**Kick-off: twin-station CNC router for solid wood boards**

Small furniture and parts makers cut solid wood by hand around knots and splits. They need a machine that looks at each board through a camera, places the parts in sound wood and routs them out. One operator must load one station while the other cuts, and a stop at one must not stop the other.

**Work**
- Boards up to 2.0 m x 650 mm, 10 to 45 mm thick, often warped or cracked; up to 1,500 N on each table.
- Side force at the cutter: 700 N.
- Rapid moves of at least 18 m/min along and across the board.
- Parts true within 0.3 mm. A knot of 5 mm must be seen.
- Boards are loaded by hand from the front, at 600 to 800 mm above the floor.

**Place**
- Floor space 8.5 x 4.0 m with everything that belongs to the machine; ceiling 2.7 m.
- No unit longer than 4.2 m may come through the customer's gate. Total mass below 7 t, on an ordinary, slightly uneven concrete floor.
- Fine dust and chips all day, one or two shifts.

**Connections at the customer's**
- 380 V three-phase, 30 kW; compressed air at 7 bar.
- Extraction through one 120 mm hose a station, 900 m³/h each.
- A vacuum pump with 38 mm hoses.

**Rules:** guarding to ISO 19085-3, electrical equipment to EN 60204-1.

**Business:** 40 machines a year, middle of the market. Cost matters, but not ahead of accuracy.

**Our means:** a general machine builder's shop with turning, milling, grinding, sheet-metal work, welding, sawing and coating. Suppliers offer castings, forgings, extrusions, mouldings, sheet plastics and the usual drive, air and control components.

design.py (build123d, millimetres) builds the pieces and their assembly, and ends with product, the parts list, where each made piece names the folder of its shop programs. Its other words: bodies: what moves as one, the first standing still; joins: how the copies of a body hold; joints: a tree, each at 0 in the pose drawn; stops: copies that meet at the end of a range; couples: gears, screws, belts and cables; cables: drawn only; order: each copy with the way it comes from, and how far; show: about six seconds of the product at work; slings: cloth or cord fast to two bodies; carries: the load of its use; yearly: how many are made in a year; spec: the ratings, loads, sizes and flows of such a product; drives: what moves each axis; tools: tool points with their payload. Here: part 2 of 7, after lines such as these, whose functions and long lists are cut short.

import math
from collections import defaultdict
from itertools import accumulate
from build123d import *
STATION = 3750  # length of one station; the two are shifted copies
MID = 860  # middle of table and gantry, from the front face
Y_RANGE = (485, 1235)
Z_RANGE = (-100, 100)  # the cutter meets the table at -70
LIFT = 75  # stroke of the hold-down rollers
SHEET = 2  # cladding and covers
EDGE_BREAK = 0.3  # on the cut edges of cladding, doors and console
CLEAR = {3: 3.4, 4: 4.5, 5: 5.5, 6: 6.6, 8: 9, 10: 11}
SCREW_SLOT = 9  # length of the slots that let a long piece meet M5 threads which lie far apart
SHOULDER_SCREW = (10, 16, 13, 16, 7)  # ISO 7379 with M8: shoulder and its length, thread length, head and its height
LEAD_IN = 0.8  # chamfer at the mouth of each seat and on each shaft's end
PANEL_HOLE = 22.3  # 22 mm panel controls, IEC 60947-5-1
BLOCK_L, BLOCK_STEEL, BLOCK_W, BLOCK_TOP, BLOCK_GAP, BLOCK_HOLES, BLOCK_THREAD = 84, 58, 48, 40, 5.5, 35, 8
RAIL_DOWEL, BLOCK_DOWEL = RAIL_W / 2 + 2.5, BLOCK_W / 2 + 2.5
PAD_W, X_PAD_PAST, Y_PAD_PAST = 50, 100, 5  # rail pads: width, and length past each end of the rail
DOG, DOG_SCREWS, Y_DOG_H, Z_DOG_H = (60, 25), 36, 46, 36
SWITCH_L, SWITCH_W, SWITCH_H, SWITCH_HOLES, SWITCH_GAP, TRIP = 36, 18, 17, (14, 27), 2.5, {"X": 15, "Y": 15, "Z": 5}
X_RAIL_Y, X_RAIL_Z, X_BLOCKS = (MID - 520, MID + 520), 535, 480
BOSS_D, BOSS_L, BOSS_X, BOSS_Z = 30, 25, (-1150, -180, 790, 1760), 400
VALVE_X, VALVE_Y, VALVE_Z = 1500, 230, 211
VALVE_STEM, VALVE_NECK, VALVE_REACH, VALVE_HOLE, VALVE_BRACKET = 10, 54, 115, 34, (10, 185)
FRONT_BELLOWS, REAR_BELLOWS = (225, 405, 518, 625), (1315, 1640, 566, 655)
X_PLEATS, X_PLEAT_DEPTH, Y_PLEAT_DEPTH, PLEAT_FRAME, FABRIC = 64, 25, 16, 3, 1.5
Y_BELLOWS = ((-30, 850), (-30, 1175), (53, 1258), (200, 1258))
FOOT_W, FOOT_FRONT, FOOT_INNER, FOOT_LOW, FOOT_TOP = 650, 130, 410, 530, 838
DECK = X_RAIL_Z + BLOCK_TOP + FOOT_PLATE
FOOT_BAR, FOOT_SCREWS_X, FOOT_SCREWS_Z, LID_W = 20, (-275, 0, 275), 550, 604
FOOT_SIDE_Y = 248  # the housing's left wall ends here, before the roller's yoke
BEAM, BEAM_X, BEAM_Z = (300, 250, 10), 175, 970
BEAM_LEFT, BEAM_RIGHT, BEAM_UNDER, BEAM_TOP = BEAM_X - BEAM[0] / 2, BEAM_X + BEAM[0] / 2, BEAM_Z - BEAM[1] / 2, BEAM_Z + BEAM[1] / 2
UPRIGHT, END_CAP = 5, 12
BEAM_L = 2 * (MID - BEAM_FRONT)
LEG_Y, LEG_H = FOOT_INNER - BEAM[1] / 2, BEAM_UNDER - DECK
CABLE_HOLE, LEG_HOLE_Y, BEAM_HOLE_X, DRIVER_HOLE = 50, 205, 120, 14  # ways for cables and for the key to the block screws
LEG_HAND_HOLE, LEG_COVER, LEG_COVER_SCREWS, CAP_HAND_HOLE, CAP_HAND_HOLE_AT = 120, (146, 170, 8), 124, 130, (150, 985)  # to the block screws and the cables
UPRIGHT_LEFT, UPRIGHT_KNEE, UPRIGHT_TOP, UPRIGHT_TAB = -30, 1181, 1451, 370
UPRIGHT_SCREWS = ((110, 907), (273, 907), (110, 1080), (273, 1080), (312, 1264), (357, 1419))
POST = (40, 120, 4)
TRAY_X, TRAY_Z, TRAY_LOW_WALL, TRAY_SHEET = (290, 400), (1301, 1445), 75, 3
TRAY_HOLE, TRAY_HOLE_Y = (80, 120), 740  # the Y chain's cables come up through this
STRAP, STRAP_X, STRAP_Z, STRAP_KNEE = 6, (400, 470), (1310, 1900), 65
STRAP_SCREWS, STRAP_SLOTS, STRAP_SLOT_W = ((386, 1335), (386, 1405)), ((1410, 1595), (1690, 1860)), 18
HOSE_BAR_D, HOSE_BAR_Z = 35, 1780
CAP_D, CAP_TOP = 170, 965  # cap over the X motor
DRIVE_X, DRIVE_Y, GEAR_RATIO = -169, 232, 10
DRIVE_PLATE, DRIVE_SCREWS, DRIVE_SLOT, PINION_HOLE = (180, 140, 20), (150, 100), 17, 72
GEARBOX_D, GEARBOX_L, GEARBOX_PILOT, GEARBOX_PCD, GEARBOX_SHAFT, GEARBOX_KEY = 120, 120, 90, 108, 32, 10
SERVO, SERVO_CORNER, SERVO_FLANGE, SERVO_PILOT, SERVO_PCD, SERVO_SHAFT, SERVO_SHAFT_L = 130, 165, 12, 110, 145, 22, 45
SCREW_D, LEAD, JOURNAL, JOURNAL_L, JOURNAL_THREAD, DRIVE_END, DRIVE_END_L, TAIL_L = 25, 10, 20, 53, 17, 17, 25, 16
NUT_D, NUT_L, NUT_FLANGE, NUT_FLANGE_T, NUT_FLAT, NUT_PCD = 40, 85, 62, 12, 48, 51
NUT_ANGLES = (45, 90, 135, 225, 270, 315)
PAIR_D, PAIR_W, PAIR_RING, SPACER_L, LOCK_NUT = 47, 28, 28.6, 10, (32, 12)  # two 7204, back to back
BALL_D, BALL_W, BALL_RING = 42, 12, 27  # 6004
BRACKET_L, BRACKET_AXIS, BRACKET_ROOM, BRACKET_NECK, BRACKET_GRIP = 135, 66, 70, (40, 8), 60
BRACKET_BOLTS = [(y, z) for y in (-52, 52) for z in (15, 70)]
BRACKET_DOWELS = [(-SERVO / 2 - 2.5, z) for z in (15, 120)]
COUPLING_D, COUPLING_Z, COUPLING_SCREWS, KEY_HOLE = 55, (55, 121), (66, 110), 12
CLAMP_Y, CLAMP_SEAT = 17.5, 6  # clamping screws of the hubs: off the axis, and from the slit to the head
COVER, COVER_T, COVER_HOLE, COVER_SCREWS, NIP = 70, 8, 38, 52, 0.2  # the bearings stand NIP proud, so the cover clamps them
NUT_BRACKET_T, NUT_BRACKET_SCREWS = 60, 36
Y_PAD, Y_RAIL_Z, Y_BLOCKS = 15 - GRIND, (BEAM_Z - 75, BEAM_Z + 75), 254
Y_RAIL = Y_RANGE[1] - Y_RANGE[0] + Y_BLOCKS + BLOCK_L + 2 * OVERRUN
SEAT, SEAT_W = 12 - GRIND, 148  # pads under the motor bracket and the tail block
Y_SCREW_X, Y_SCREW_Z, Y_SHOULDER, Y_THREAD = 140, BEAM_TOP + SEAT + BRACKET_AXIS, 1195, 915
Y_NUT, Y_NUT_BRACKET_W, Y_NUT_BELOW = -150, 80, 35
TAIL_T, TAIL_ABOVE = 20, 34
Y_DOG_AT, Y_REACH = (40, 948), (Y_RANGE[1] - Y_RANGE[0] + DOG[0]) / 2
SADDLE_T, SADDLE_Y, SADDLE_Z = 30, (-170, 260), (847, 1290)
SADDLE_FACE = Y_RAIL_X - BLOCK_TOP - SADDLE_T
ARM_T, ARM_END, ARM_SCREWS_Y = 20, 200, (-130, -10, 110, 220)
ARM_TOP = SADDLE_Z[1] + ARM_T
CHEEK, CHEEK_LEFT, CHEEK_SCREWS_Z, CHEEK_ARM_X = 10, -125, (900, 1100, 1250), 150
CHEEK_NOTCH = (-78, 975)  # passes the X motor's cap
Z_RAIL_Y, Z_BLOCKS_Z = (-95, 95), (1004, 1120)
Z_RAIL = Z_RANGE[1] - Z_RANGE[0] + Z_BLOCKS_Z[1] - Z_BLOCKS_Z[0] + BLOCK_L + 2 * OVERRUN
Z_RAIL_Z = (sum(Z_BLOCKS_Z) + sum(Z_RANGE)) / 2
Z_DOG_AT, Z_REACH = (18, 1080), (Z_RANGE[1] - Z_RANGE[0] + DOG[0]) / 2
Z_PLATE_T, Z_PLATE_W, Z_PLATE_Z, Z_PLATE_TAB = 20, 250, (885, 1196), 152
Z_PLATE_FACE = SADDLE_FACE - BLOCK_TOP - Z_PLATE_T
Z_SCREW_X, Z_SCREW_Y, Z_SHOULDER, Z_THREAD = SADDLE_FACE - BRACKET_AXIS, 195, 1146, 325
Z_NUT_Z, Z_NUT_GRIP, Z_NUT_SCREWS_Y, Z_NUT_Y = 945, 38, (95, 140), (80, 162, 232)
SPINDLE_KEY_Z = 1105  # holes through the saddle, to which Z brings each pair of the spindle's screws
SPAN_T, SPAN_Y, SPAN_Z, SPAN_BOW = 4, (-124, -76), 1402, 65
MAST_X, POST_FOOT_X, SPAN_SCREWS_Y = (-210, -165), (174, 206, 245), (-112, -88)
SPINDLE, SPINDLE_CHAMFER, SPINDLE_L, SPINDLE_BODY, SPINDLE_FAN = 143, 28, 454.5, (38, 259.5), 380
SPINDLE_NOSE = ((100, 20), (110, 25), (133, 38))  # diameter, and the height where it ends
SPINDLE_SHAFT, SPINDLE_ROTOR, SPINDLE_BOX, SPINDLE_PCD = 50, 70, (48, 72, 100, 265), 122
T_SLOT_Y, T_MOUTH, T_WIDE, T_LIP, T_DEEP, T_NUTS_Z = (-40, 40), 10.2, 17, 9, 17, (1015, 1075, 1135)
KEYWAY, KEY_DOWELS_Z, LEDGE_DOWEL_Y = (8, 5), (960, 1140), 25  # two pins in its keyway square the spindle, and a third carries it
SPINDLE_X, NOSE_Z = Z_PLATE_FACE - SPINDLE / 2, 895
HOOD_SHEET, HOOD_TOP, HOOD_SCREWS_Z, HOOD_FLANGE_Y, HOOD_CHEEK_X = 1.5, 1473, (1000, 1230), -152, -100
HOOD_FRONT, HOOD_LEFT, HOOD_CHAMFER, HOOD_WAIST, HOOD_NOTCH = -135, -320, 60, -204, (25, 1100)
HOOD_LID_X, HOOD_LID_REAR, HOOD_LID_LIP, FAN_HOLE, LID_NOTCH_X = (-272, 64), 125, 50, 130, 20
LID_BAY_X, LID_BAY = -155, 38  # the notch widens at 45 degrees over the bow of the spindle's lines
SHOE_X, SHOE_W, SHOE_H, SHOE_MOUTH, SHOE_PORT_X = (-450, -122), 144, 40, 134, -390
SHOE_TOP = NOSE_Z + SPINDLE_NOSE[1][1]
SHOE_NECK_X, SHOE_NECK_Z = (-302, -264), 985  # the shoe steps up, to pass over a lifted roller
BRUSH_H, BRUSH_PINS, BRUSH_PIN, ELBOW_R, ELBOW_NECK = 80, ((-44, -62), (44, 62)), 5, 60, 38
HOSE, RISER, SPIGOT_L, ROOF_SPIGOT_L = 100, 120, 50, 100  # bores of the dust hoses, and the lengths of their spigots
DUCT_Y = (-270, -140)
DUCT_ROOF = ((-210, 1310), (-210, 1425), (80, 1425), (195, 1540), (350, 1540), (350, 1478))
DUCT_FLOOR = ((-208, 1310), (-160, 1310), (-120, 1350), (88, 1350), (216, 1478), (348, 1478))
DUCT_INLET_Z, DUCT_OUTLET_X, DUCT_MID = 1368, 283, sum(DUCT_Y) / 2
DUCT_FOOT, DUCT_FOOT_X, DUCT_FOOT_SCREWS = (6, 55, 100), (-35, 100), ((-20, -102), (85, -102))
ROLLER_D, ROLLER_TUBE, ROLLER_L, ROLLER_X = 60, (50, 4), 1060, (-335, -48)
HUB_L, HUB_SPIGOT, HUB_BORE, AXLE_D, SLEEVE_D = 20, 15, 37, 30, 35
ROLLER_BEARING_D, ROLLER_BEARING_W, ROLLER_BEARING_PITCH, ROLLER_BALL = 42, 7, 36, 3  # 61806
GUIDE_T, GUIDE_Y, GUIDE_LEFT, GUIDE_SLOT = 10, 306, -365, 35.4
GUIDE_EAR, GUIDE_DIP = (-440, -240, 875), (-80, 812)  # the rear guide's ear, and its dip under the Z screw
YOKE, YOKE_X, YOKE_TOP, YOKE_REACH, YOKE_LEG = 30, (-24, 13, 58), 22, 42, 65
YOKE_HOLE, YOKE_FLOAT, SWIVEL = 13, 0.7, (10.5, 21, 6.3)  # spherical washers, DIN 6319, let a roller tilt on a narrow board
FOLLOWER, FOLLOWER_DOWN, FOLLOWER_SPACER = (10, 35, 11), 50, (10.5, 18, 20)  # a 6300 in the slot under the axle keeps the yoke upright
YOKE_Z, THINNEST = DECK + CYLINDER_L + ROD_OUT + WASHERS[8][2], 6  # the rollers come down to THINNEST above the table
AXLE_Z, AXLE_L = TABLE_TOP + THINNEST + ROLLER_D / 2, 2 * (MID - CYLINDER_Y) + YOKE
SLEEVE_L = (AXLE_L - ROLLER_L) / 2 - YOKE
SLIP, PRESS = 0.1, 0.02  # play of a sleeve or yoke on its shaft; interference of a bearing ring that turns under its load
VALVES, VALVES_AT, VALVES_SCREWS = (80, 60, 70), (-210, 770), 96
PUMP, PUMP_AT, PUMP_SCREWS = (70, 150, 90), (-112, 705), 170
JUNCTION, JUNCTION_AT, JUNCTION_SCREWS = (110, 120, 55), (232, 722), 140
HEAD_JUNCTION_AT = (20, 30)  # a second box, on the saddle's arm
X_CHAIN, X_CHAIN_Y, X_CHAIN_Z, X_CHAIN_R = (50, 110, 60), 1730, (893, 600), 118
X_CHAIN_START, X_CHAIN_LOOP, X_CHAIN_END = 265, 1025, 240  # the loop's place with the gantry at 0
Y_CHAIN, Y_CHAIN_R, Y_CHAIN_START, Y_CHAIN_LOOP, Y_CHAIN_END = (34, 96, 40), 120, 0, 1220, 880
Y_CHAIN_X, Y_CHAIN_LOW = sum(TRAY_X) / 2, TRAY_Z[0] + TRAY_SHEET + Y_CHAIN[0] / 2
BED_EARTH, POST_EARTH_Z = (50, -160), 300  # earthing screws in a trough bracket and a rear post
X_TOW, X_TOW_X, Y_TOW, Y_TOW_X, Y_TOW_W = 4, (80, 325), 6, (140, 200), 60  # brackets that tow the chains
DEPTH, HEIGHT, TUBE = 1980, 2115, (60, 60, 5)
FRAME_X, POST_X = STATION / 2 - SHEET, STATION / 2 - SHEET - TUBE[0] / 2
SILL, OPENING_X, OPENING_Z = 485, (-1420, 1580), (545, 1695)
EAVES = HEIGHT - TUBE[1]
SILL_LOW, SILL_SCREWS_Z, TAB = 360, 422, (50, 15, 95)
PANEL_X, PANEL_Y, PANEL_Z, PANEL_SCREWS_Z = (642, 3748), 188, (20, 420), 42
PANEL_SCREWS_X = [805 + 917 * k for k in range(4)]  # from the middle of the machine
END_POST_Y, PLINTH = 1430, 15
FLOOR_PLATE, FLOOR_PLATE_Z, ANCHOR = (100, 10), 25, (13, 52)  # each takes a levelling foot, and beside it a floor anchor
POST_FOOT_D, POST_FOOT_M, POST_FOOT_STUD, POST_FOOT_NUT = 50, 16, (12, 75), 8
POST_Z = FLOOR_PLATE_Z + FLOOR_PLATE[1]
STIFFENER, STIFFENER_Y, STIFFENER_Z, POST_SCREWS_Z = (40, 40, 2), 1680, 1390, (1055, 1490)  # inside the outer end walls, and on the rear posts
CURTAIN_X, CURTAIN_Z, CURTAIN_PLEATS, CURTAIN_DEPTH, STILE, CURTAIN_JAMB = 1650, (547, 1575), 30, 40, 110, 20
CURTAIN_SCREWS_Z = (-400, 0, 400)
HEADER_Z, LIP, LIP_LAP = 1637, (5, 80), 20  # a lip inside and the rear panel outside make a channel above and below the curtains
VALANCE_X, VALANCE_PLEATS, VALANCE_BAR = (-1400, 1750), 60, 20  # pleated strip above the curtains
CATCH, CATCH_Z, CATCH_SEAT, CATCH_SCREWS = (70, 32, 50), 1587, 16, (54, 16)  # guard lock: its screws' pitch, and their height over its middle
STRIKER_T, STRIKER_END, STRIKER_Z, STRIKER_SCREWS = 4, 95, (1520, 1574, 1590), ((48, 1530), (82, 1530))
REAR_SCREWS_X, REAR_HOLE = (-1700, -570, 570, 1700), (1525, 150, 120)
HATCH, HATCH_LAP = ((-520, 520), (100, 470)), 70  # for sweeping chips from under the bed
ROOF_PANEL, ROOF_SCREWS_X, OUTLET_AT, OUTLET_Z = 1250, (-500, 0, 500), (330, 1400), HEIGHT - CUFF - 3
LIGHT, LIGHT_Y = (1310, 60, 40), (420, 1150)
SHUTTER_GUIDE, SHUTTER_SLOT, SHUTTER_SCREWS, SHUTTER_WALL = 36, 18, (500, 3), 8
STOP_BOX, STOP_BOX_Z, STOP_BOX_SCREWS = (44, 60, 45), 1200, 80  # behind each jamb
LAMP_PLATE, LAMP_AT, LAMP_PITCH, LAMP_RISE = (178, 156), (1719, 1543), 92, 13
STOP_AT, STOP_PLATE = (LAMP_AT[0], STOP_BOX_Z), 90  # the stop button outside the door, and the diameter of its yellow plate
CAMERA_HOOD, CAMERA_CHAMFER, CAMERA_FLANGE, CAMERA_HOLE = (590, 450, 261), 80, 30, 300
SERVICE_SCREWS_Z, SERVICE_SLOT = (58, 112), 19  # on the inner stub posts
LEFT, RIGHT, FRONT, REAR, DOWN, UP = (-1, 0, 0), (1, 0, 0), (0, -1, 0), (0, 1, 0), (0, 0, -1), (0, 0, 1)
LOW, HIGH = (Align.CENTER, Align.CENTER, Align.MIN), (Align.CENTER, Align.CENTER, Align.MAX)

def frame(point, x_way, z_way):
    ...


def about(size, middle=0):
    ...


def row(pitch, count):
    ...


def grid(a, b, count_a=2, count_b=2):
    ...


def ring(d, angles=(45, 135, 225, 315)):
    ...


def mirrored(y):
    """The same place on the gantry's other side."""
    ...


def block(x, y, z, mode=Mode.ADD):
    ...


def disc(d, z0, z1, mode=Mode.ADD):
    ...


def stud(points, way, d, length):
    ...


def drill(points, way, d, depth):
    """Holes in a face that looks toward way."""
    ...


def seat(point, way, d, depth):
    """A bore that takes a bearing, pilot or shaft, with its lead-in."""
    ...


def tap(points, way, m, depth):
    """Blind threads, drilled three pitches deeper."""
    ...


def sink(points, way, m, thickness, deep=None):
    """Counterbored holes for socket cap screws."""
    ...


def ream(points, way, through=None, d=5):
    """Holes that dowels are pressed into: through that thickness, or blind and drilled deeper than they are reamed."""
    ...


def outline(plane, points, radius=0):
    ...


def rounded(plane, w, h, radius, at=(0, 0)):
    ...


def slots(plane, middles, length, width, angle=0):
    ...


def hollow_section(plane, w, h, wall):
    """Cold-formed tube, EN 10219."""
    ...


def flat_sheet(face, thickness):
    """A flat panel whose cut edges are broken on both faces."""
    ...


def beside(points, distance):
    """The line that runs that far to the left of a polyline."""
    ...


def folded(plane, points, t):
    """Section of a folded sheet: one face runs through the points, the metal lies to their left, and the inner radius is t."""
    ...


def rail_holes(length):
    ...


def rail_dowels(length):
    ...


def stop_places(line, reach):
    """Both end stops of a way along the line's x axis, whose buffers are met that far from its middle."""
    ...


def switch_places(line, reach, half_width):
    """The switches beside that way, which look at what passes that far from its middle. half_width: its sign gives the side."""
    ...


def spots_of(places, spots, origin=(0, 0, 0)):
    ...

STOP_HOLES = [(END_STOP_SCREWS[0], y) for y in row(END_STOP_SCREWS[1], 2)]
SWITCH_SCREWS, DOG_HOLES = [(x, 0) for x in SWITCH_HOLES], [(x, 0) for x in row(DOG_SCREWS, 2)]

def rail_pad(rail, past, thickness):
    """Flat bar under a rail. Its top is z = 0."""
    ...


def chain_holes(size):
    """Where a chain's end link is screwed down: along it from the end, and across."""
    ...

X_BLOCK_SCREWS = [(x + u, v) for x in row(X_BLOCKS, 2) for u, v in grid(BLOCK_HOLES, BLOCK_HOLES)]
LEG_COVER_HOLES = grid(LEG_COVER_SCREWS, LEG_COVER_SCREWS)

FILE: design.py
def make_leg_cover():
    """Shuts a leg's hand hole; the rear one carries the junction box."""
    w, h, t = LEG_COVER
    with BuildPart() as cover:
        extrude(rounded(Plane.XY, w, h, 8), amount=t)
        drill([(x, y, t) for x, y in LEG_COVER_HOLES], UP, CLEAR[5], t)
        drill([(0, y, t) for y in row(JUNCTION_SCREWS, 2)], UP, 5, t)
    return cover.part


Y_LINE = frame((BEAM_LEFT, sum(Y_RANGE) / 2 + Y_DOG_AT[0], Y_DOG_AT[1]), REAR, LEFT)
Y_STOPS, Y_SWITCHES = stop_places(Y_LINE, Y_REACH), switch_places(Y_LINE, Y_REACH - TRIP["Y"], -DOG[1] / 2)


def make_gantry_beam():
    w, h, wall = BEAM
    keys = [(x - BEAM_X, rail + y - MID) for rail in X_RAIL_Y for x, y in X_BLOCK_SCREWS if x > 0]
    with BuildPart() as beam:
        extrude(hollow_section(Plane.XZ, *BEAM), amount=BEAM_L / 2, both=True)
        drill([(x, y, h / 2) for x, y in keys], UP, DRIVER_HOLE, h)
        drill([(BEAM_HOLE_X - BEAM_X, y - MID, -h / 2) for y in (LEG_Y, mirrored(LEG_Y))], DOWN, CABLE_HOLE, wall)
        drill(spots_of(Y_STOPS, STOP_HOLES, (BEAM_X, MID, BEAM_Z)), LEFT, 8, wall)
        drill(spots_of(Y_SWITCHES, SWITCH_SCREWS, (BEAM_X, MID, BEAM_Z)), LEFT, 4, wall)
    return beam.part


def on_beam(points):
    """From the gantry's x and z to the beam's middle."""
    return [(x - BEAM_X, z - BEAM_Z) for x, z in points]


def make_end_cap():
    """Closes the beam, and carries upright, tray, strap and the Y bellows."""
    left, knee = UPRIGHT_LEFT + 1, UPRIGHT_KNEE - 3
    points = [(left, BEAM_UNDER), (BEAM_RIGHT, BEAM_UNDER), (BEAM_RIGHT, TRAY_Z[0]), (TRAY_X[1], TRAY_Z[0]), (TRAY_X[1], TRAY_Z[1]), (left + TRAY_Z[1] - knee, TRAY_Z[1]), (left, knee)]
    with BuildPart() as cap:
        extrude(outline(Plane.XZ, on_beam(points), 3), amount=-END_CAP)
        drill([(x, 0, z) for x, z in on_beam(UPRIGHT_SCREWS)], FRONT, 10, END_CAP)
        drill([(x, 0, z) for x, z in on_beam(STRAP_SCREWS)], FRONT, 6, END_CAP)
        drill([(x, 0, z) for x, z in on_beam([CAP_HAND_HOLE_AT])], FRONT, CAP_HAND_HOLE, END_CAP)  # the upright covers it
    return cap.part


def make_upright():
    low, slope = FOOT_TOP + 2, UPRIGHT_TOP - UPRIGHT_KNEE
    points = [(UPRIGHT_LEFT, low), (BEAM_RIGHT, low), (BEAM_RIGHT, TRAY_Z[0]), (UPRIGHT_TAB, TRAY_Z[0]), (UPRIGHT_TAB, UPRIGHT_TOP), (UPRIGHT_LEFT + slope, UPRIGHT_TOP), (UPRIGHT_LEFT, UPRIGHT_KNEE)]
    with BuildPart() as upright:
        add(flat_sheet(outline(Plane.XZ, on_beam(points), 2), -UPRIGHT))
        drill([(x, 0, z) for x, z in on_beam(UPRIGHT_SCREWS)], FRONT, CLEAR[10], UPRIGHT)
    return upright.part


def make_tray_post():
    with BuildPart() as post:
        extrude(hollow_section(Plane.XY, *POST), amount=TRAY_Z[0] - BEAM_TOP)
    return post.part


def make_chain_tray():
    x, h = (TRAY_X[1] - TRAY_X[0]) / 2, TRAY_Z[1] - TRAY_Z[0]
    with BuildPart() as tray:
        extrude(folded(Plane.XZ, [(-x, TRAY_LOW_WALL), (-x, 0), (x, 0), (x, h)], TRAY_SHEET), amount=BEAM_L / 2, both=True)
        drill([(u, Y_CHAIN_END - MID + v, TRAY_SHEET) for v, u in chain_holes(Y_CHAIN)], UP, CLEAR[5], TRAY_SHEET)
        extrude(rounded(Plane.XY, *TRAY_HOLE, 10, (0, TRAY_HOLE_Y - MID)), amount=TRAY_SHEET, mode=Mode.SUBTRACT)
    return tray.part


def make_strap():
    (x0, x1), (z0, z1), root = STRAP_X, STRAP_Z, UPRIGHT_TAB + 2
    points = [(root, z0), (x1 - STRAP_KNEE, z0), (x1, z0 + STRAP_KNEE), (x1, z1), (x0, z1), (x0, TRAY_Z[1]), (root, TRAY_Z[1])]
    with BuildPart() as strap:
        extrude(outline(Plane.XZ, [(x - x0, z - z0) for x, z in points], 3), amount=-STRAP)
        for low, high in STRAP_SLOTS:
            extrude(slots(Plane.XZ, [((x1 - x0) / 2, (low + high) / 2 - z0)], high - low, STRAP_SLOT_W, 90), amount=-STRAP, mode=Mode.SUBTRACT)
        chamfer(strap.edges().filter_by(Plane.XZ), EDGE_BREAK)
        drill([(x - x0, 0, z - z0) for x, z in STRAP_SCREWS], FRONT, CLEAR[6], STRAP)
    return strap.part


def make_hose_bar():
    """Keeps the slack of the dust hose off the cable chain; the straps' slots set its height."""
    half = BEAM_L / 2 + END_CAP
    with BuildPart() as bar:
        stud([(0, -half, 0)], REAR, HOSE_BAR_D, 2 * half)
        tap([(0, -half, 0)], FRONT, 16, 28)
        tap([(0, half, 0)], REAR, 16, 28)
    return bar.part


def make_y_rail_pad():
    return rail_pad(Y_RAIL, Y_PAD_PAST, Y_PAD)


def make_bracket_pad():
    """Under the Y motor bracket, and under the tail block. Its top is z = 0."""
    with BuildPart() as pad:
        extrude(rounded(Plane.XY, SEAT_W, BRACKET_L, 3, (0, BRACKET_L / 2)), amount=-SEAT)
        drill([(x, y, 0) for x, y in BRACKET_BOLTS], UP, 8, SEAT)
        ream([(-x, y, 0) for x, y in BRACKET_DOWELS], UP, SEAT)
    return pad.part


def guide_plate(edge, holes=()):
    """Stands on a foot plate; the rollers' guide sleeves and followers run in its slots."""
    with BuildPart() as plate:
        extrude(outline(Plane.XZ, [(x, z - DECK) for x, z in edge], 3), amount=-GUIDE_T)
        extrude(slots(Plane.XZ, [(x, AXLE_Z + (LIFT - FOLLOWER_DOWN) / 2 - DECK) for x in ROLLER_X], LIFT + FOLLOWER_DOWN + GUIDE_SLOT, GUIDE_SLOT, 90), amount=-GUIDE_T, mode=Mode.SUBTRACT)
        if holes:
            drill([(x, 0, z - DECK) for x, z in holes], FRONT, 5, GUIDE_T)
    return plate.part


def make_front_guide():
    top, step = FOOT_TOP - SHEET, FRONT_BELLOWS[3] + 5
    return guide_plate([(-FOOT_W / 2, DECK), (BEAM_LEFT, DECK), (BEAM_LEFT, top), (GUIDE_LEFT, top), (GUIDE_LEFT, step), (-FOOT_W / 2, step)])


def make_rear_guide():
    top, step, (ear_left, ear_right, ear_top), (dip_right, dip) = FOOT_TOP - SHEET, REAR_BELLOWS[3] + 5, GUIDE_EAR, GUIDE_DIP
    edge = [(-FOOT_W / 2, DECK), (BEAM_LEFT, DECK), (BEAM_LEFT, top), (dip_right, top), (dip_right, dip), (ear_right, dip), (ear_right, ear_top), (ear_left, ear_top), (ear_left, step), (-FOOT_W / 2, step)]
    return guide_plate(edge, [(VALVES_AT[0] + x, VALVES_AT[1]) for x in row(VALVES_SCREWS, 2)] + [(PUMP_AT[0], PUMP_AT[1] + z) for z in row(PUMP_SCREWS, 2)])


def make_foot_housing():
    """Front, top and two short sides of the front foot. Its origin is the middle of the upper front edge."""
    x, bend, low = FOOT_W / 2, 2 * SHEET, DECK + 3 - FOOT_TOP
    deep, to_leg = GUIDE_Y + GUIDE_T - FOOT_FRONT, LEG_Y - BEAM[1] / 2 - 2 - FOOT_FRONT
    with BuildPart() as housing:
        extrude(folded(Plane.YZ, [(deep, 0), (0, 0), (0, FOOT_LOW - FOOT_TOP)], SHEET), amount=x - bend, both=True)
        extrude(folded(Plane.XY.offset(low), [(-x, FOOT_SIDE_Y - FOOT_FRONT), (-x, 0), (x, 0), (x, to_leg)], SHEET), amount=-bend - low)
        block((BEAM_LEFT - 2, x), (to_leg, deep), (-SHEET, 0), Mode.SUBTRACT)  # room for the leg
        block(about(SERVO + 10, DRIVE_X), (DRIVE_Y - SERVO / 2 - 3 - FOOT_FRONT, deep), (-SHEET, 0), Mode.SUBTRACT)  # room for the motor
        drill([(u, 0, FOOT_SCREWS_Z - FOOT_TOP) for u in FOOT_SCREWS_X], FRONT, CLEAR[10], SHEET)
    return housing.part


def make_foot_lid():
    with BuildPart() as lid:
        add(flat_sheet(rounded(Plane.XZ, LID_W, FOOT_TOP - FOOT_LOW - 4, 3, (0, (FOOT_TOP - FOOT_LOW) / 2)), SHEET))
        drill([(x, -SHEET, FOOT_SCREWS_Z - FOOT_LOW) for x in FOOT_SCREWS_X], FRONT, CLEAR[10], SHEET)
    return lid.part


def cap_outline(inset, past=0):
    r, rear = CAP_D / 2 - inset, GUIDE_Y + GUIDE_T - DRIVE_Y + past
    with BuildSketch() as sketch:
        Circle(r)
        Rectangle(2 * r, rear + 1, align=(Align.CENTER, Align.MIN))
        split(bisect_by=Plane.XZ.offset(-rear), keep=Keep.TOP)
    return sketch.sketch


def make_motor_cap():
    """Rolled round the X motor, and open to the rear for air."""
    with BuildPart() as cap:
        extrude(cap_outline(0), amount=CAP_TOP - SHEET - FOOT_TOP)
        extrude(cap_outline(SHEET, 1), amount=CAP_TOP - SHEET - FOOT_TOP, mode=Mode.SUBTRACT)
    return cap.part


def make_motor_cap_top():
    with BuildPart() as top:
        extrude(cap_outline(0), amount=SHEET)
    return top.part


def make_drive_plate():
    """Carries the gearbox; its slots set the mesh."""
    w, d, t = DRIVE_PLATE
    with BuildPart() as plate:
        extrude(rounded(Plane.XY, w, d, 5), amount=t)
        seat((0, 0, t), UP, GEARBOX_PILOT, t)
        sink([(x, y, 0) for x, y in ring(GEARBOX_PCD)], DOWN, 8, t)
        extrude(slots(Plane.XY, grid(*DRIVE_SCREWS), DRIVE_SLOT, CLEAR[10], 90), amount=t, mode=Mode.SUBTRACT)
    return plate.part


def make_x_tow_bracket():
    """Tows the X chain from the rear upright. Its origin is under the lower screws of the upright."""
    shelf, reach = X_CHAIN_Z[0] - X_CHAIN[0] / 2, X_CHAIN_Y + X_CHAIN[1] / 2 + 5 - mirrored(FOOT_FRONT)
    with BuildPart() as bracket:
        extrude(folded(Plane.YZ.offset(X_TOW_X[0]), [(0, 65), (0, -X_TOW), (reach, -X_TOW)], X_TOW), amount=X_TOW_X[1] - X_TOW_X[0])
        drill([(x, 0, z - shelf) for x, z in UPRIGHT_SCREWS[:2]], FRONT, CLEAR[10], X_TOW)
        drill([(X_CHAIN_START + x, X_CHAIN_Y - mirrored(FOOT_FRONT) + y, 0) for x, y in chain_holes(X_CHAIN)], UP, CLEAR[5], X_TOW)
    return bracket.part


# ================================================================ hold-down rollers

def make_roller_tube():
    d, wall = ROLLER_TUBE
    with BuildPart() as tube:
        disc(d, *about(ROLLER_L - 2 * HUB_L))
        disc(d - 2 * wall, *about(ROLLER_L), Mode.SUBTRACT)
    return tube.part


HUB_SPIGOT_D = ROLLER_TUBE[0] - 2 * ROLLER_TUBE[1] - 0.2


def make_roller_hub():
    """Its outer end, with the bearing's seat, is z = 0."""
    with BuildPart() as hub:
        disc(ROLLER_TUBE[0], -HUB_L, 0)
        disc(HUB_SPIGOT_D, -HUB_L - HUB_SPIGOT, -HUB_L)
        disc(ROLLER_BEARING_D - PRESS, -ROLLER_BEARING_W, 0, Mode.SUBTRACT)
        ends = hub.edges().filter_by(GeomType.CIRCLE).group_by(Axis.Z)
        chamfer(ends[0] + ends[-1], 0.5)
        disc(HUB_BORE, -HUB_L - HUB_SPIGOT, 0, Mode.SUBTRACT)
    return hub.part


def make_roller_axle():
    with BuildPart() as axle:
        disc(AXLE_D, *about(AXLE_L))
        chamfer(axle.edges().filter_by(GeomType.CIRCLE), LEAD_IN)
    return axle.part


def bush(outer, bore, length):
    with BuildPart() as ring_:
        disc(outer, -length, 0)
        disc(bore, -length, 0, Mode.SUBTRACT)
        chamfer(ring_.edges().filter_by(GeomType.CIRCLE), 0.3)
    return ring_.part


def make_guide_sleeve():
    """Rolls in the guide's slot, and spaces the roller's bearing from the yoke."""
    return bush(SLEEVE_D, AXLE_D + SLIP, SLEEVE_L)


YOKE_SEAT = YOKE_Z - AXLE_Z + SHOULDER_SCREW[1] - SWIVEL[2] - YOKE_FLOAT


def make_yoke():
    """Joins the axle, its y axis, to a piston rod. It floats and tilts on the rod, so the follower on its leg takes the moment."""
    (left, step, right), low, top = YOKE_X, YOKE_Z - AXLE_Z, YOKE_TOP
    with BuildPart() as yoke:
        with BuildSketch(Plane.XZ) as edge:
            Polygon((left, -YOKE_LEG), (step, -YOKE_LEG), (step, low), (right, low), (right, top), (left, top), align=None)
            fillet(edge.vertices().sort_by_distance((step, low))[0], 9)
        extrude(amount=YOKE / 2, both=True)
        for way in (FRONT, REAR):
            seat(Vector(way) * YOKE / 2, way, AXLE_D + SLIP, YOKE)
        drill([(0, YOKE / 2, -FOLLOWER_DOWN)], REAR, 10, YOKE)
        drill([(YOKE_REACH, 0, top)], UP, YOKE_HOLE, top - low)
        drill([(YOKE_REACH, 0, top)], UP, SWIVEL[1] + 2, top - YOKE_SEAT)
        drill([(left, 0, 0)], LEFT, 8, -left)
    return yoke.part


# ================================================================ screw drives

def make_motor_bracket():
    """Holds the fixed bearings and the motor of a screw on its z axis; its foot looks to +x."""
    outer, room = -SERVO / 2, PAIR_W + BRACKET_NECK[1]
    with BuildPart() as bracket:
        block((outer, BRACKET_AXIS), about(SERVO), (NIP, BRACKET_L))
        seat((0, 0, NIP), DOWN, PAIR_D, PAIR_W - NIP)
        disc(BRACKET_NECK[0], PAIR_W, room, Mode.SUBTRACT)
        disc(BRACKET_ROOM, room, BRACKET_L, Mode.SUBTRACT)
        seat((0, 0, BRACKET_L), UP, SERVO_PILOT, 6)
        tap([(x, y, BRACKET_L) for x, y in ring(SERVO_PCD)], UP, 8, 16)
        tap([(x, y, NIP) for x, y in grid(COVER_SCREWS, COVER_SCREWS)], DOWN, 6, 14)
        sink([(outer, y, z) for y, z in BRACKET_BOLTS], LEFT, 8, BRACKET_AXIS - outer, BRACKET_AXIS - outer - BRACKET_GRIP)
        drill([(outer, CLAMP_Y, z) for z in COUPLING_SCREWS], LEFT, KEY_HOLE, -outer)  # for the key to the coupling's clamps
    return bracket.part


def make_bearing_cover():
    with BuildPart() as cover:
        extrude(rounded(Plane.XY, COVER, COVER, 6), amount=-COVER_T)
        drill([(0, 0, 0)], UP, COVER_HOLE, COVER_T)
        drill([(x, y, 0) for x, y in grid(COVER_SCREWS, COVER_SCREWS)], UP, CLEAR[6], COVER_T)
    return cover.part


def make_bearing_spacer():
    return bush(28, JOURNAL + SLIP, SPACER_L)


def make_tail_block():
    """The floating bearing of the Y screw slides in its bore."""
    with BuildPart() as tail:
        extrude(rounded(Plane.XY, BRACKET_AXIS + TAIL_ABOVE, SERVO, 3, ((BRACKET_AXIS - TAIL_ABOVE) / 2, 0)), amount=-TAIL_T)
        seat((0, 0, 0), UP, BALL_D, TAIL_T)
        sink([(-TAIL_ABOVE, y, -TAIL_T / 2) for y, _ in BRACKET_BOLTS[::2]], LEFT, 8, BRACKET_AXIS + TAIL_ABOVE, BRACKET_AXIS + TAIL_ABOVE - BRACKET_GRIP)
    return tail.part


def nut_seat():
    """Bore and threads for a ball nut whose flange lies on z = 0."""
    seat((0, 0, 0), DOWN, NUT_D, NUT_BRACKET_T)
    tap([(x, y, 0) for x, y in ring(NUT_PCD, NUT_ANGLES)], DOWN, 6, 16)


NUT_BRACKET_ROWS = about(NUT_BRACKET_SCREWS, NUT_BRACKET_T / 2)
Y_NUT_SCREWS = [(x, z) for x in row(50, 2) for z in NUT_BRACKET_ROWS]


def make_y_nut_bracket():
    """Hangs from the saddle's arm, which lies at its -x end."""
    hang = SADDLE_Z[1] - Y_SCREW_Z
    with BuildPart() as bracket:
        extrude(rounded(Plane.XY, hang + Y_NUT_BELOW, Y_NUT_BRACKET_W, 3, ((Y_NUT_BELOW - hang) / 2, 0)), amount=NUT_BRACKET_T)
        nut_seat()
        tap([(-hang, y, z) for y, z in Y_NUT_SCREWS], LEFT, 8, 18)
    return bracket.part


def make_z_nut_bracket():
    """Lies on the face of the Z plate, and reaches past its edge to the screw."""
    face, (near, step, far) = Z_PLATE_FACE - Z_SCREW_X, (y - Z_SCREW_Y for y in Z_NUT_Y)
    front, back = face - Z_NUT_GRIP, NUT_FLAT / 2 + 2
    with BuildPart() as bracket:
        with BuildSketch() as edge:
            Polygon((front, near), (face, near), (face, step), (back, step), (back, far), (front, far), align=None)
            fillet(edge.vertices().sort_by_distance((face, step))[0], 9)
        extrude(amount=NUT_BRACKET_T)
        nut_seat()
        sink([(front, y - Z_SCREW_Y, z) for y in Z_NUT_SCREWS_Y for z in NUT_BRACKET_ROWS], LEFT, 10, Z_NUT_GRIP)
    return bracket.part


# ================================================================ saddle, Z slide and head

Y_BLOCK_SCREWS = [(y + u, z + v) for y in row(Y_BLOCKS, 2) for z in Y_RAIL_Z for u, v in grid(BLOCK_HOLES, BLOCK_HOLES)]
Z_BLOCK_SCREWS = [(y + u, z + v) for y in Z_RAIL_Y for z in Z_BLOCKS_Z for u, v in grid(BLOCK_HOLES, BLOCK_HOLES)]
Z_RAIL_SCREWS = [(y, Z_RAIL_Z + z) for y in Z_RAIL_Y for z in rail_holes(Z_RAIL)]
Z_LINE = frame((SADDLE_FACE, Z_DOG_AT[0], Z_DOG_AT[1] + sum(Z_RANGE) / 2), UP, LEFT)
Z_STOPS, Z_SWITCHES = stop_places(Z_LINE, Z_REACH), switch_places(Z_LINE, Z_REACH - TRIP["Z"], -DOG[1] / 2)
Y_DOG, Z_DOG = frame((SADDLE_FACE + SADDLE_T, *Y_DOG_AT), REAR, RIGHT), frame((Z_PLATE_FACE + Z_PLATE_T, *Z_DOG_AT), UP, RIGHT)
Y_TOW_SCREWS = [(Y_TOW_X[0] + 18, Y_CHAIN_START + y) for y in (12, Y_TOW_W - 12)]
Z_RAIL_SIDES = [-math.copysign(1, y) for y in Z_RAIL_Y]  # their dowels stand between them
Y_BLOCK_DOWELS = [(y, Y_RAIL_Z[1] + BLOCK_DOWEL) for y in row(Y_BLOCKS, 2)]
Z_BLOCK_DOWELS = [(Z_RAIL_Y[0] + BLOCK_DOWEL, z) for z in Z_BLOCKS_Z]
Z_BRACKET_DOWELS = [(Z_SCREW_Y + y, Z_SHOULDER + z) for y, z in BRACKET_DOWELS]
SPINDLE_DOWELS = [*((0, z) for z in KEY_DOWELS_Z), (LEDGE_DOWEL_Y, NOSE_Z + SPINDLE_BODY[0] - KEYWAY[0] / 2)]
MAST_SCREWS = [(Z_PLATE_FACE + Z_PLATE_T / 2, y) for y in SPAN_SCREWS_Y]
POST_FOOT_SCREWS = [(POST_FOOT_X[0] + 12, y) for y in SPAN_SCREWS_Y]


def make_saddle_plate():
    """Its origin is on the face that carries the Z rails, level with its lower edge."""
    on_face = lambda spots: [(0, y, z - SADDLE_Z[0]) for y, z in spots]
    top, middle = SADDLE_Z[1] - SADDLE_Z[0], SADDLE_T / 2
    with BuildPart() as plate:
        block((0, SADDLE_T), SADDLE_Y, (0, top))
        sink(on_face(Y_BLOCK_SCREWS), LEFT, 6, SADDLE_T)
        tap(on_face(Z_RAIL_SCREWS + [(HOOD_FLANGE_Y, z) for z in HOOD_SCREWS_Z]), LEFT, 6, 14)
        tap(spots_of(Z_SWITCHES, SWITCH_SCREWS, (SADDLE_FACE, 0, SADDLE_Z[0])), LEFT, 4, 10)
        tap(spots_of(Z_STOPS, STOP_HOLES, (SADDLE_FACE, 0, SADDLE_Z[0])), LEFT, 8, 17)
        tap(spots_of([Y_DOG], DOG_HOLES, (SADDLE_FACE, 0, SADDLE_Z[0])), RIGHT, 8, 16)
        tap(on_face([(Z_SCREW_Y + y, Z_SHOULDER + z) for y, z in BRACKET_BOLTS]), LEFT, 8, 16)
        ream(on_face([(y + side * RAIL_DOWEL, Z_RAIL_Z + z) for y, side in zip(Z_RAIL_Y, Z_RAIL_SIDES) for z in rail_dowels(Z_RAIL)] + Z_BRACKET_DOWELS), LEFT)
        ream([(SADDLE_T, y, z - SADDLE_Z[0]) for y, z in Y_BLOCK_DOWELS], RIGHT)
        drill(on_face([(y, SPINDLE_KEY_Z) for y in T_SLOT_Y]), LEFT, KEY_HOLE, SADDLE_T)
        tap([(middle, y, top) for y in ARM_SCREWS_Y], UP, 8, 18)
        for y, way in zip(SADDLE_Y, (FRONT, REAR)):
            tap([(middle, y, z - SADDLE_Z[0]) for z in CHEEK_SCREWS_Z], way, 6, 12)
    return plate.part


def make_saddle_arm():
    """Reaches over the beam to the Y nut."""
    with BuildPart() as arm:
        block((SADDLE_FACE, ARM_END), SADDLE_Y, (0, ARM_T))
        sink([(SADDLE_FACE + SADDLE_T / 2, y, ARM_T) for y in ARM_SCREWS_Y] + [(Y_SCREW_X + x, Y_NUT + y, ARM_T) for x, y in Y_NUT_SCREWS], UP, 8, ARM_T)
        tap([(HEAD_JUNCTION_AT[0], HEAD_JUNCTION_AT[1] + y, ARM_T) for y in row(JUNCTION_SCREWS, 2)], UP, 5, 9)
        tap([(x, y, ARM_T) for x, y in (*DUCT_FOOT_SCREWS, *Y_TOW_SCREWS, *POST_FOOT_SCREWS)], UP, 6, 14)
        for y, way in zip(SADDLE_Y, (FRONT, REAR)):
            tap([(CHEEK_ARM_X, y, ARM_T / 2)], way, 6, 12)
    return arm.part


CHEEK_SCREWS = [(SADDLE_FACE + SADDLE_T / 2, z) for z in CHEEK_SCREWS_Z] + [(CHEEK_ARM_X, SADDLE_Z[1] + ARM_T / 2)]


def make_saddle_cheek():
    """Braces plate and arm, and carries the end of a bellows."""
    inner = beside(Y_BELLOWS, -Y_PLEAT_DEPTH)
    points = [(CHEEK_LEFT, CHEEK_NOTCH[1]), CHEEK_NOTCH, (CHEEK_NOTCH[0], SADDLE_Z[0]), (inner[0][0], SADDLE_Z[0]), *inner[1:], (ARM_END, ARM_TOP), (CHEEK_LEFT, ARM_TOP)]
    with BuildPart() as cheek:
        extrude(outline(Plane.XZ, [(x, z - SADDLE_Z[0]) for x, z in points], 3), amount=-CHEEK)
        drill([(x, 0, z - SADDLE_Z[0]) for x, z in CHEEK_SCREWS], FRONT, CLEAR[6], CHEEK)
        drill([(HOOD_CHEEK_X, 0, z - SADDLE_Z[0]) for z in HOOD_SCREWS_Z], FRONT, 6, CHEEK)
    return cheek.part


Z_NUT_SCREWS = [(y, Z_NUT_Z + z) for y in Z_NUT_SCREWS_Y for z in NUT_BRACKET_ROWS]
Z_TAB_H = Z_NUT_Z + NUT_BRACKET_T - Z_PLATE_Z[0]

def make_z_plate():
    """Its origin is on the face that carries the spindle, level with its lower edge. A tab widens the seat of the nut's bracket."""
    on_face = lambda spots: [(0, y, z - Z_PLATE_Z[0]) for y, z in spots]
    half, top = Z_PLATE_W / 2, Z_PLATE_Z[1] - Z_PLATE_Z[0]
    with BuildPart() as plate:
        with BuildSketch(Plane.YZ) as edge:
            Polygon((-half, 0), (Z_PLATE_TAB, 0), (Z_PLATE_TAB, Z_TAB_H), (half, Z_TAB_H), (half, top), (-half, top), align=None)
            fillet(edge.vertices().sort_by_distance((half, Z_TAB_H))[0], 9)
        extrude(amount=Z_PLATE_T)
        sink(on_face(Z_BLOCK_SCREWS), LEFT, 6, Z_PLATE_T)
        sink([(Z_PLATE_T, y, z - Z_PLATE_Z[0]) for y in T_SLOT_Y for z in T_NUTS_Z], RIGHT, 8, Z_PLATE_T)
        drill(on_face(Z_NUT_SCREWS), LEFT, 10, Z_PLATE_T)
        drill(spots_of([Z_DOG], DOG_HOLES, (Z_PLATE_FACE, 0, Z_PLATE_Z[0])), RIGHT, 8, Z_PLATE_T)
        ream([(Z_PLATE_T, y, z - Z_PLATE_Z[0]) for y, z in Z_BLOCK_DOWELS], RIGHT)
        ream(on_face(SPINDLE_DOWELS), LEFT, d=8)
        tap([(x - Z_PLATE_FACE, y, top) for x, y in MAST_SCREWS], UP, 6, 14)
    return plate.part


def span_bracket(points, screws, ties):
    """A folded strip whose foot is z = 0; the spindle's lines are tied to its shelf. ties: the place of their slots along x."""
    with BuildPart() as bracket:
        extrude(folded(Plane.XZ.offset(-SPAN_Y[0]), points, SPAN_T), amount=SPAN_Y[0] - SPAN_Y[1])
        drill([(x, y, 0) for x, y in screws], DOWN, CLEAR[6], SPAN_T)
        shelf = max(z for _, z in points)
        extrude(slots(Plane.XY.offset(shelf), [(ties, sum(SPAN_Y) / 2 + y) for y in row(15, 3)], 10, 5), amount=SPAN_T, both=True, mode=Mode.SUBTRACT)
    return bracket.part


def make_cable_mast():
    (back, tip), rise = MAST_X, SPAN_Z - Z_PLATE_Z[1]
    return span_bracket([(tip, rise), (back, rise), (back, 0), (Z_PLATE_FACE + Z_PLATE_T, 0)], MAST_SCREWS, tip - 15)


def make_cable_post():
    (heel, back, tip), rise = POST_FOOT_X, SPAN_Z - SPAN_T - ARM_TOP
    return span_bracket([(heel, 0), (back, 0), (back, rise), (tip, rise)], POST_FOOT_SCREWS, tip - 12)


Y_CHAIN_TOP = Y_CHAIN_LOW + 2 * Y_CHAIN_R + Y_CHAIN[0] / 2


def make_y_tow_bracket():
    """Tows the Y chain from the saddle's arm."""
    rise, end = Y_CHAIN_TOP - ARM_TOP, Y_CHAIN_X + Y_CHAIN[1] / 2
    with BuildPart() as bracket:
        extrude(folded(Plane.XZ, [(Y_TOW_X[0], 0), (Y_TOW_X[1], 0), (Y_TOW_X[1], rise), (end, rise)], Y_TOW), amount=-Y_TOW_W)
        drill([(x, y - Y_CHAIN_START, 0) for x, y in Y_TOW_SCREWS], DOWN, CLEAR[6], Y_TOW)
        drill([(Y_CHAIN_X + x, y, rise) for y, x in chain_holes(Y_CHAIN)], DOWN, CLEAR[5], Y_TOW)
    return bracket.part


def make_head_cover():
    """Wraps the spindle and the Z drive, from the saddle's face round to its rear cheek."""
    rear, left, side = SADDLE_Y[1] + CHEEK, HOOD_LEFT + HOOD_SHEET, -HOOD_FRONT - HOOD_CHAMFER
    points = [(SADDLE_FACE, SADDLE_Y[0] + 3), (SADDLE_FACE, HOOD_FRONT), (left + HOOD_CHAMFER, HOOD_FRONT), (left, -side), (left, side),
              (HOOD_WAIST, side + HOOD_WAIST - left), (HOOD_WAIST, rear), (SADDLE_FACE - 2, rear)]
    notch = [(left + HOOD_NOTCH[0] + out, -side - HOOD_NOTCH[0] + out) for out in (5, -2 * HOOD_NOTCH[0])]
    with BuildPart() as cover:
        extrude(folded(Plane.XY, points, HOOD_SHEET), amount=HOOD_TOP - SADDLE_Z[0])
        extrude(outline(Plane.XY, [*notch, *((x, -y) for x, y in notch[::-1])]), amount=HOOD_NOTCH[1] - SADDLE_Z[0], mode=Mode.SUBTRACT)  # way of the dust shoe
        block((SADDLE_FACE - 2 * HOOD_SHEET, SADDLE_FACE), (SADDLE_Y[0], HOOD_FRONT), (SADDLE_Z[1] - SADDLE_Z[0], HOOD_TOP), Mode.SUBTRACT)  # room for the duct
        drill([(SADDLE_FACE, HOOD_FLANGE_Y, z - SADDLE_Z[0]) for z in HOOD_SCREWS_Z], RIGHT, CLEAR[6], HOOD_SHEET)
        drill([(HOOD_CHEEK_X, rear, z - SADDLE_Z[0]) for z in HOOD_SCREWS_Z], FRONT, CLEAR[6], HOOD_SHEET)
    return cover.part


def make_head_lid():
    front, edge = HOOD_FRONT - 2 * HOOD_SHEET - 1, SPAN_Y[1] + 3
    bay = [(LID_BAY_X, edge), (LID_NOTCH_X, edge), (LID_NOTCH_X, edge + LID_BAY), (LID_BAY_X + LID_BAY, edge + LID_BAY)]
    with BuildPart() as lid:
        extrude(folded(Plane.YZ.offset(HOOD_LID_X[0]), [(HOOD_LID_REAR, HOOD_SHEET), (front, HOOD_SHEET), (front, HOOD_SHEET - HOOD_LID_LIP)], HOOD_SHEET), amount=HOOD_LID_X[1] - HOOD_LID_X[0])
        drill([(SPINDLE_X, 0, 0)], DOWN, FAN_HOLE, HOOD_SHEET)  # air for the spindle's fan
        block((HOOD_LID_X[0], LID_NOTCH_X), (SPAN_Y[0] - 2, edge), (0, HOOD_SHEET), Mode.SUBTRACT)  # way of the cable mast
        extrude(outline(Plane.XY, bay), amount=HOOD_SHEET, mode=Mode.SUBTRACT)  # way of the lines' bow
    return lid.part


def shoe_edges():
    """Top and floor of the dust shoe, from the spindle's axis and flange."""
    (left, right), (near, far), neck = [x - SPINDLE_X for x in SHOE_X], [x - SPINDLE_X for x in SHOE_NECK_X], SHOE_NECK_Z - SHOE_TOP
    return [(right, 0), (far, 0), (far, neck), (left, neck)], [(left, neck - SHEET), (left, neck - SHOE_H), (near, neck - SHOE_H), (near, -SHOE_H), (right, -SHOE_H), (right, -SHEET)]


def make_shoe_top():
    with BuildPart() as top:
        extrude(folded(Plane.XZ, shoe_edges()[0], SHEET), amount=SHOE_W / 2 - SHEET, both=True)
        drill([(0, 0, 0)], UP, SPINDLE_NOSE[1][0] + 0.5, SHEET)
        drill([(u, v, 0) for u, v in ring(SPINDLE_PCD)], UP, CLEAR[5], SHEET)
        drill([(SHOE_PORT_X - SPINDLE_X, 0, SHOE_NECK_Z - SHOE_TOP)], UP, HOSE - 4, SHEET)
    return top.part


def make_shoe_floor():
    """Floor and ends of the dust shoe; the brush's magnets cling to it."""
    with BuildPart() as floor:
        extrude(folded(Plane.XZ, shoe_edges()[1], SHEET), amount=SHOE_W / 2 - SHEET, both=True)
        extrude(rounded(Plane.XY.offset(-SHOE_H), SHOE_MOUTH - 24, SHOE_MOUTH - 24, 20), amount=SHEET, mode=Mode.SUBTRACT)
        drill([(x, y, -SHOE_H) for x, y in BRUSH_PINS], DOWN, CLEAR[BRUSH_PIN], SHEET)
    return floor.part


def make_shoe_side():
    top, floor = shoe_edges()
    with BuildPart() as side:
        extrude(outline(Plane.XZ, [*top, *floor[1:-1]], SHEET), amount=SHEET / 2, both=True)
    return side.part


DUCT_W = DUCT_Y[1] - DUCT_Y[0]


def on_duct(points):
    return [(x, z - ARM_TOP) for x, z in points]


def make_duct_side():
    with BuildPart() as side:
        extrude(outline(Plane.XZ, on_duct([*DUCT_ROOF, *DUCT_FLOOR[-2:0:-1]]), 2 * SHEET), amount=-SHEET)
    return side.part


def make_duct_roof():
    with BuildPart() as roof:
        extrude(folded(Plane.XZ, on_duct(DUCT_ROOF[::-1]), SHEET), amount=DUCT_W / 2 - SHEET, both=True)
        drill([(DUCT_ROOF[0][0], 0, DUCT_INLET_Z - ARM_TOP)], LEFT, HOSE - 2 * SHEET, SHEET)
        drill([(DUCT_OUTLET_X, 0, DUCT_ROOF[-2][1] - ARM_TOP)], UP, RISER - 2 * SHEET, SHEET)
    return roof.part


def make_duct_floor():
    with BuildPart() as floor:
        extrude(folded(Plane.XZ, on_duct(DUCT_FLOOR), SHEET), amount=DUCT_W / 2 - SHEET, both=True)
    return floor.part


def make_duct_foot():
    t, reach, rise = DUCT_FOOT
    with BuildPart() as foot:
        extrude(folded(Plane.YZ.offset(DUCT_FOOT_X[0]), [(0, rise), (0, 0), (reach, 0)], t), amount=DUCT_FOOT_X[1] - DUCT_FOOT_X[0])
        drill([(x, y - DUCT_Y[1], 0) for x, y in DUCT_FOOT_SCREWS], DOWN, CLEAR[6], t)
    return foot.part


def spigot(d, length=SPIGOT_L):
    with BuildPart() as tube:
        disc(d, 0, length)
        disc(d - 2 * SHEET, 0, length, Mode.SUBTRACT)
    return tube.part


def make_hose_spigot():
    return spigot(HOSE)


def make_riser_spigot():
    return spigot(RISER)


def make_roof_spigot():
    """Takes the riser hose below the roof, and the works' extraction above it."""
    return spigot(RISER, ROOF_SPIGOT_L)


# ================================================================ enclosure

LONG_RAIL = 2 * POST_X - TUBE[0]
ROOF_BEAM = DEPTH - 2 * TUBE[0]
ROOF_X = row(ROOF_PANEL, 3)
STUB_Z = POST_Z, SILL - TUBE[1]
STUBS_Y = PANEL_Y + SHEET + TUBE[0] / 2, END_POST_Y
CAMERA_SCREWS = grid(CAMERA_HOOD[0] + CAMERA_FLANGE, CAMERA_HOOD[1] - 100)
TRACK_Z = HEADER_Z - TUBE[1]
LIP_Y = DEPTH - TUBE[0] - LIP[0]


def frame_tube(plane, length, holes=(), way=REAR, m=5):
    """A length of the enclosure's tube about its middle, with threads in the wall that looks toward way."""
    with BuildPart() as tube:
        extrude(hollow_section(plane, *TUBE), amount=length / 2, both=True)
        if holes:
            drill([Vector(way) * TUBE[0] / 2 + Vector(p) for p in holes], way, m, TUBE[2])
    return tube.part


def make_top_rail():
    with BuildPart() as rail:
        add(frame_tube(Plane.YZ, 2 * FRAME_X, [(x, 0, 0) for x in REAR_SCREWS_X]))
        drill([(x + u, 0, TUBE[1] / 2) for x in ROOF_X for u in ROOF_SCREWS_X], UP, 5, TUBE[2])
    return rail.part


def make_front_rail():
    return frame_tube(Plane.YZ, LONG_RAIL)


def make_rear_rail():
    return frame_tube(Plane.YZ, LONG_RAIL, [(x, 0, 0) for x in REAR_SCREWS_X])


def make_roof_beam():
    return frame_tube(Plane.XZ, ROOF_BEAM, [(0, y - DEPTH / 2, 0) for y in LIGHT_Y], DOWN)


def make_camera_beam():
    """Two of these carry the camera's hood; the roof only lies between."""
    return frame_tube(Plane.XZ, ROOF_BEAM, [(0, MID + y - DEPTH / 2, 0) for _, y in CAMERA_SCREWS[:2]], UP, 6)


def stiffener(plane, length):
    with BuildPart() as tube:
        extrude(hollow_section(plane, *STIFFENER), amount=length)
    return tube.part


def make_wall_post():
    return stiffener(Plane.XY, EAVES - SILL)


def make_wall_rail():
    return stiffener(Plane.XZ, STIFFENER_Y - STIFFENER[0] / 2 - SHEET - TUBE[0])


def make_rear_tie():
    """Carries the line of the track on, from jamb post to corner post."""
    return frame_tube(Plane.YZ, LONG_RAIL / 2 - CURTAIN_X - TUBE[0])


def make_end_rail():
    return frame_tube(Plane.XZ, DEPTH - TUBE[0] - SHEET)


def make_front_post():
    return frame_tube(Plane.XY, EAVES - SILL, [(0, 0, STOP_BOX_Z - (EAVES + SILL) / 2 + z) for z in row(STOP_BOX_SCREWS, 2)])


def make_rear_post():
    """Two screws close the threads of the transport braces."""
    level = (EAVES + POST_Z) / 2
    with BuildPart() as post:
        add(frame_tube(Plane.XY, EAVES - POST_Z, [(0, 0, POST_EARTH_Z - level)], FRONT))
        drill([(0, -TUBE[0] / 2, z - level) for z in POST_SCREWS_Z], FRONT, 8, TUBE[2])
    return post.part


def make_stub_post():
    return frame_tube(Plane.XY, STUB_Z[1] - STUB_Z[0], [(0, 0, z - sum(STUB_Z) / 2) for z in SERVICE_SCREWS_Z], FRONT, 8)


def make_front_jamb_post():
    return frame_tube(Plane.XY, OPENING_Z[1] - OPENING_Z[0], [(0, 0, z) for z in row(*SHUTTER_SCREWS)], REAR, 6)


def make_rear_jamb_post():
    return frame_tube(Plane.XY, HEADER_Z - OPENING_Z[0], [(0, 0, (sum(CURTAIN_Z) - HEADER_Z - OPENING_Z[0]) / 2 + z) for z in CURTAIN_SCREWS_Z])


def make_curtain_track():
    return frame_tube(Plane.YZ, 2 * CURTAIN_X)


CATCH_HOLES = [(x, CATCH_SCREWS[1]) for x in row(CATCH_SCREWS[0], 2)]


def make_track_lip():
    """Its face is y = 0, and the edge that laps the curtains is z = 0; the lower one stands turned over."""
    t, h = LIP
    with BuildPart() as lip:
        block(about(2 * CURTAIN_X), (0, t), (0, h))
        drill([(x, 0, CATCH_Z + z - TRACK_Z + LIP_LAP) for x, z in CATCH_HOLES], FRONT, 5, t)
    return lip.part


def make_curtain_striker():
    """Its tongue enters the guard lock, and its shoulder ends a curtain's travel."""
    (low, tongue, top), shoulder = STRIKER_Z, CATCH[0] / 2
    points = [(shoulder, low), (STRIKER_END, low), (STRIKER_END, top), (3, top), (3, tongue), (shoulder, tongue)]
    with BuildPart() as striker:
        extrude(outline(Plane.XZ, [(x, z - low) for x, z in points], 1), amount=STRIKER_T / 2, both=True)
        drill([(x, -STRIKER_T / 2, z - low) for x, z in STRIKER_SCREWS], FRONT, CLEAR[5], STRIKER_T)
        drill([(shoulder / 2, -STRIKER_T / 2, (tongue + top) / 2 - low)], FRONT, 8, STRIKER_T)  # for the lock's bolt
    return striker.part


def make_floor_plate():
    """The post stands over its origin."""
    length, t = FLOOR_PLATE
    with BuildPart() as plate:
        extrude(rounded(Plane.XY, TUBE[0], length, 4, (0, (length - TUBE[0]) / 2)), amount=t)
        drill([(0, 0, t)], UP, POST_FOOT_M, t)
        drill([(0, ANCHOR[1], t)], UP, ANCHOR[0], t)
    return plate.part


def make_sill_tab():
    with BuildPart() as tab:
        Box(*TAB, align=HIGH)
        drill([(0, -TAB[1] / 2, SILL_SCREWS_Z - SILL)], FRONT, 10, TAB[1])
    return tab.part


def wall_panel(x, z, holes=(), t=SHEET, slotted=()):
    """Flat cladding between y = 0 and t, about its middle. holes: diameter and places, given as x and z are; slotted: places of M5 screws in slots along x."""
    cx, cz = sum(x) / 2, sum(z) / 2
    with BuildPart() as panel:
        add(flat_sheet(rounded(Plane.XZ, x[1] - x[0], z[1] - z[0], 1), -t))
        for d, spots in holes:
            drill([(u - cx, 0, v - cz) for u, v in spots], FRONT, d, t)
        if slotted:
            extrude(slots(Plane.XZ, [(u - cx, v - cz) for u, v in slotted], SCREW_SLOT, CLEAR[5]), amount=-t, mode=Mode.SUBTRACT)
    return panel.part


FASCIA = OPENING_X, (OPENING_Z[1], EAVES)
LEFT_JAMB = (-FRAME_X, OPENING_X[0]), (SILL, EAVES)
RIGHT_JAMB = (OPENING_X[1], FRAME_X), (SILL, EAVES)
LAMPS = [(LAMP_AT[0] + x, LAMP_AT[1] + LAMP_RISE) for x in row(LAMP_PITCH, 2)]
END_PANEL = (0, DEPTH), (SILL, HEIGHT)
END_SKIRT = (PANEL_Y, DEPTH), (PANEL_Z[0], SILL)
SILL_PANEL = PANEL_X, (SILL_LOW, SILL)
LOWER_PANEL = PANEL_X, PANEL_Z
REAR_RAILS_Z = FLOOR_PLATE_Z + TUBE[1] / 2, SILL + TUBE[1] / 2, HEADER_Z + TUBE[1] / 2, EAVES + TUBE[1] / 2
REAR_LOWER = (-FRAME_X, FRAME_X), (PLINTH, OPENING_Z[0] + LIP_LAP)
REAR_UPPER = (-FRAME_X, FRAME_X), (TRACK_Z - LIP_LAP, HEIGHT)
REAR_SIDE = (CURTAIN_X + TUBE[0] - 6, FRAME_X), (REAR_LOWER[1][1] + 1, REAR_UPPER[1][0] - 1)
HATCH_PANEL = (HATCH[0][0] - HATCH_LAP, HATCH[0][1] + HATCH_LAP), (HATCH[1][0] - HATCH_LAP, HATCH[1][1] + HATCH_LAP)
HATCH_SCREWS = [(x, z) for x in REAR_SCREWS_X[1:-1] for z in REAR_RAILS_Z[:2]]
VALANCE_Z = HEADER_Z + TUBE[1] + 2, EAVES - 2
VALANCE_SCREWS = [(x, z) for x in (VALANCE_X[0] + VALANCE_BAR / 2, VALANCE_X[1] - VALANCE_BAR / 2) for z in about(240, sum(VALANCE_Z) / 2)]


def make_fascia():
    return wall_panel(*FASCIA)


def make_left_jamb():
    return wall_panel(*LEFT_JAMB)


def make_right_jamb():
    return wall_panel(*RIGHT_JAMB, [(PANEL_HOLE, [*LAMPS, STOP_AT])])


def make_lamp_plate():
    return wall_panel(about(LAMP_PLATE[0], LAMP_AT[0]), about(LAMP_PLATE[1], LAMP_AT[1]), [(PANEL_HOLE, LAMPS)])


def make_end_panel():
    return wall_panel(*END_PANEL)


def make_end_skirt():
    return wall_panel(*END_SKIRT)


def make_sill_panel():
    return wall_panel(*SILL_PANEL, [(CLEAR[10], [(x, SILL_SCREWS_Z) for x in PANEL_SCREWS_X])])


def make_sill_shelf():
    """Welded to the sill panel, which is too long for the shop's brake"""
    depth = PANEL_Y - 1 - SHEET
    return flat_sheet(rounded(Plane.XY, PANEL_X[1] - PANEL_X[0], depth, 2, (0, SHEET + depth / 2)), SHEET)


def make_lower_panel():
    return wall_panel(*LOWER_PANEL, [(CLEAR[10], [(x, PANEL_SCREWS_Z) for x in PANEL_SCREWS_X]), (CLEAR[8], [(STATION / 2 + x, BOSS_Z) for x in BOSS_X]),
                                     (VALVE_HOLE, [(VALVE_X, VALVE_Z)])])


def make_rear_lower_panel():
    (x, z, d), ((left, right), (low, high)) = REAR_HOLE, HATCH
    with BuildPart() as panel:
        add(wall_panel(*REAR_LOWER, [(d, [(-x, z), (x, z)])], slotted=[(u, v) for u in REAR_SCREWS_X for v in REAR_RAILS_Z[:2]]))
        extrude(rounded(Plane.XZ, right - left, high - low, 20, ((left + right) / 2, (low + high - sum(REAR_LOWER[1])) / 2)), amount=-SHEET, mode=Mode.SUBTRACT)
        chamfer(panel.edges(Select.LAST).filter_by(Plane.XZ), EDGE_BREAK)
    return panel.part
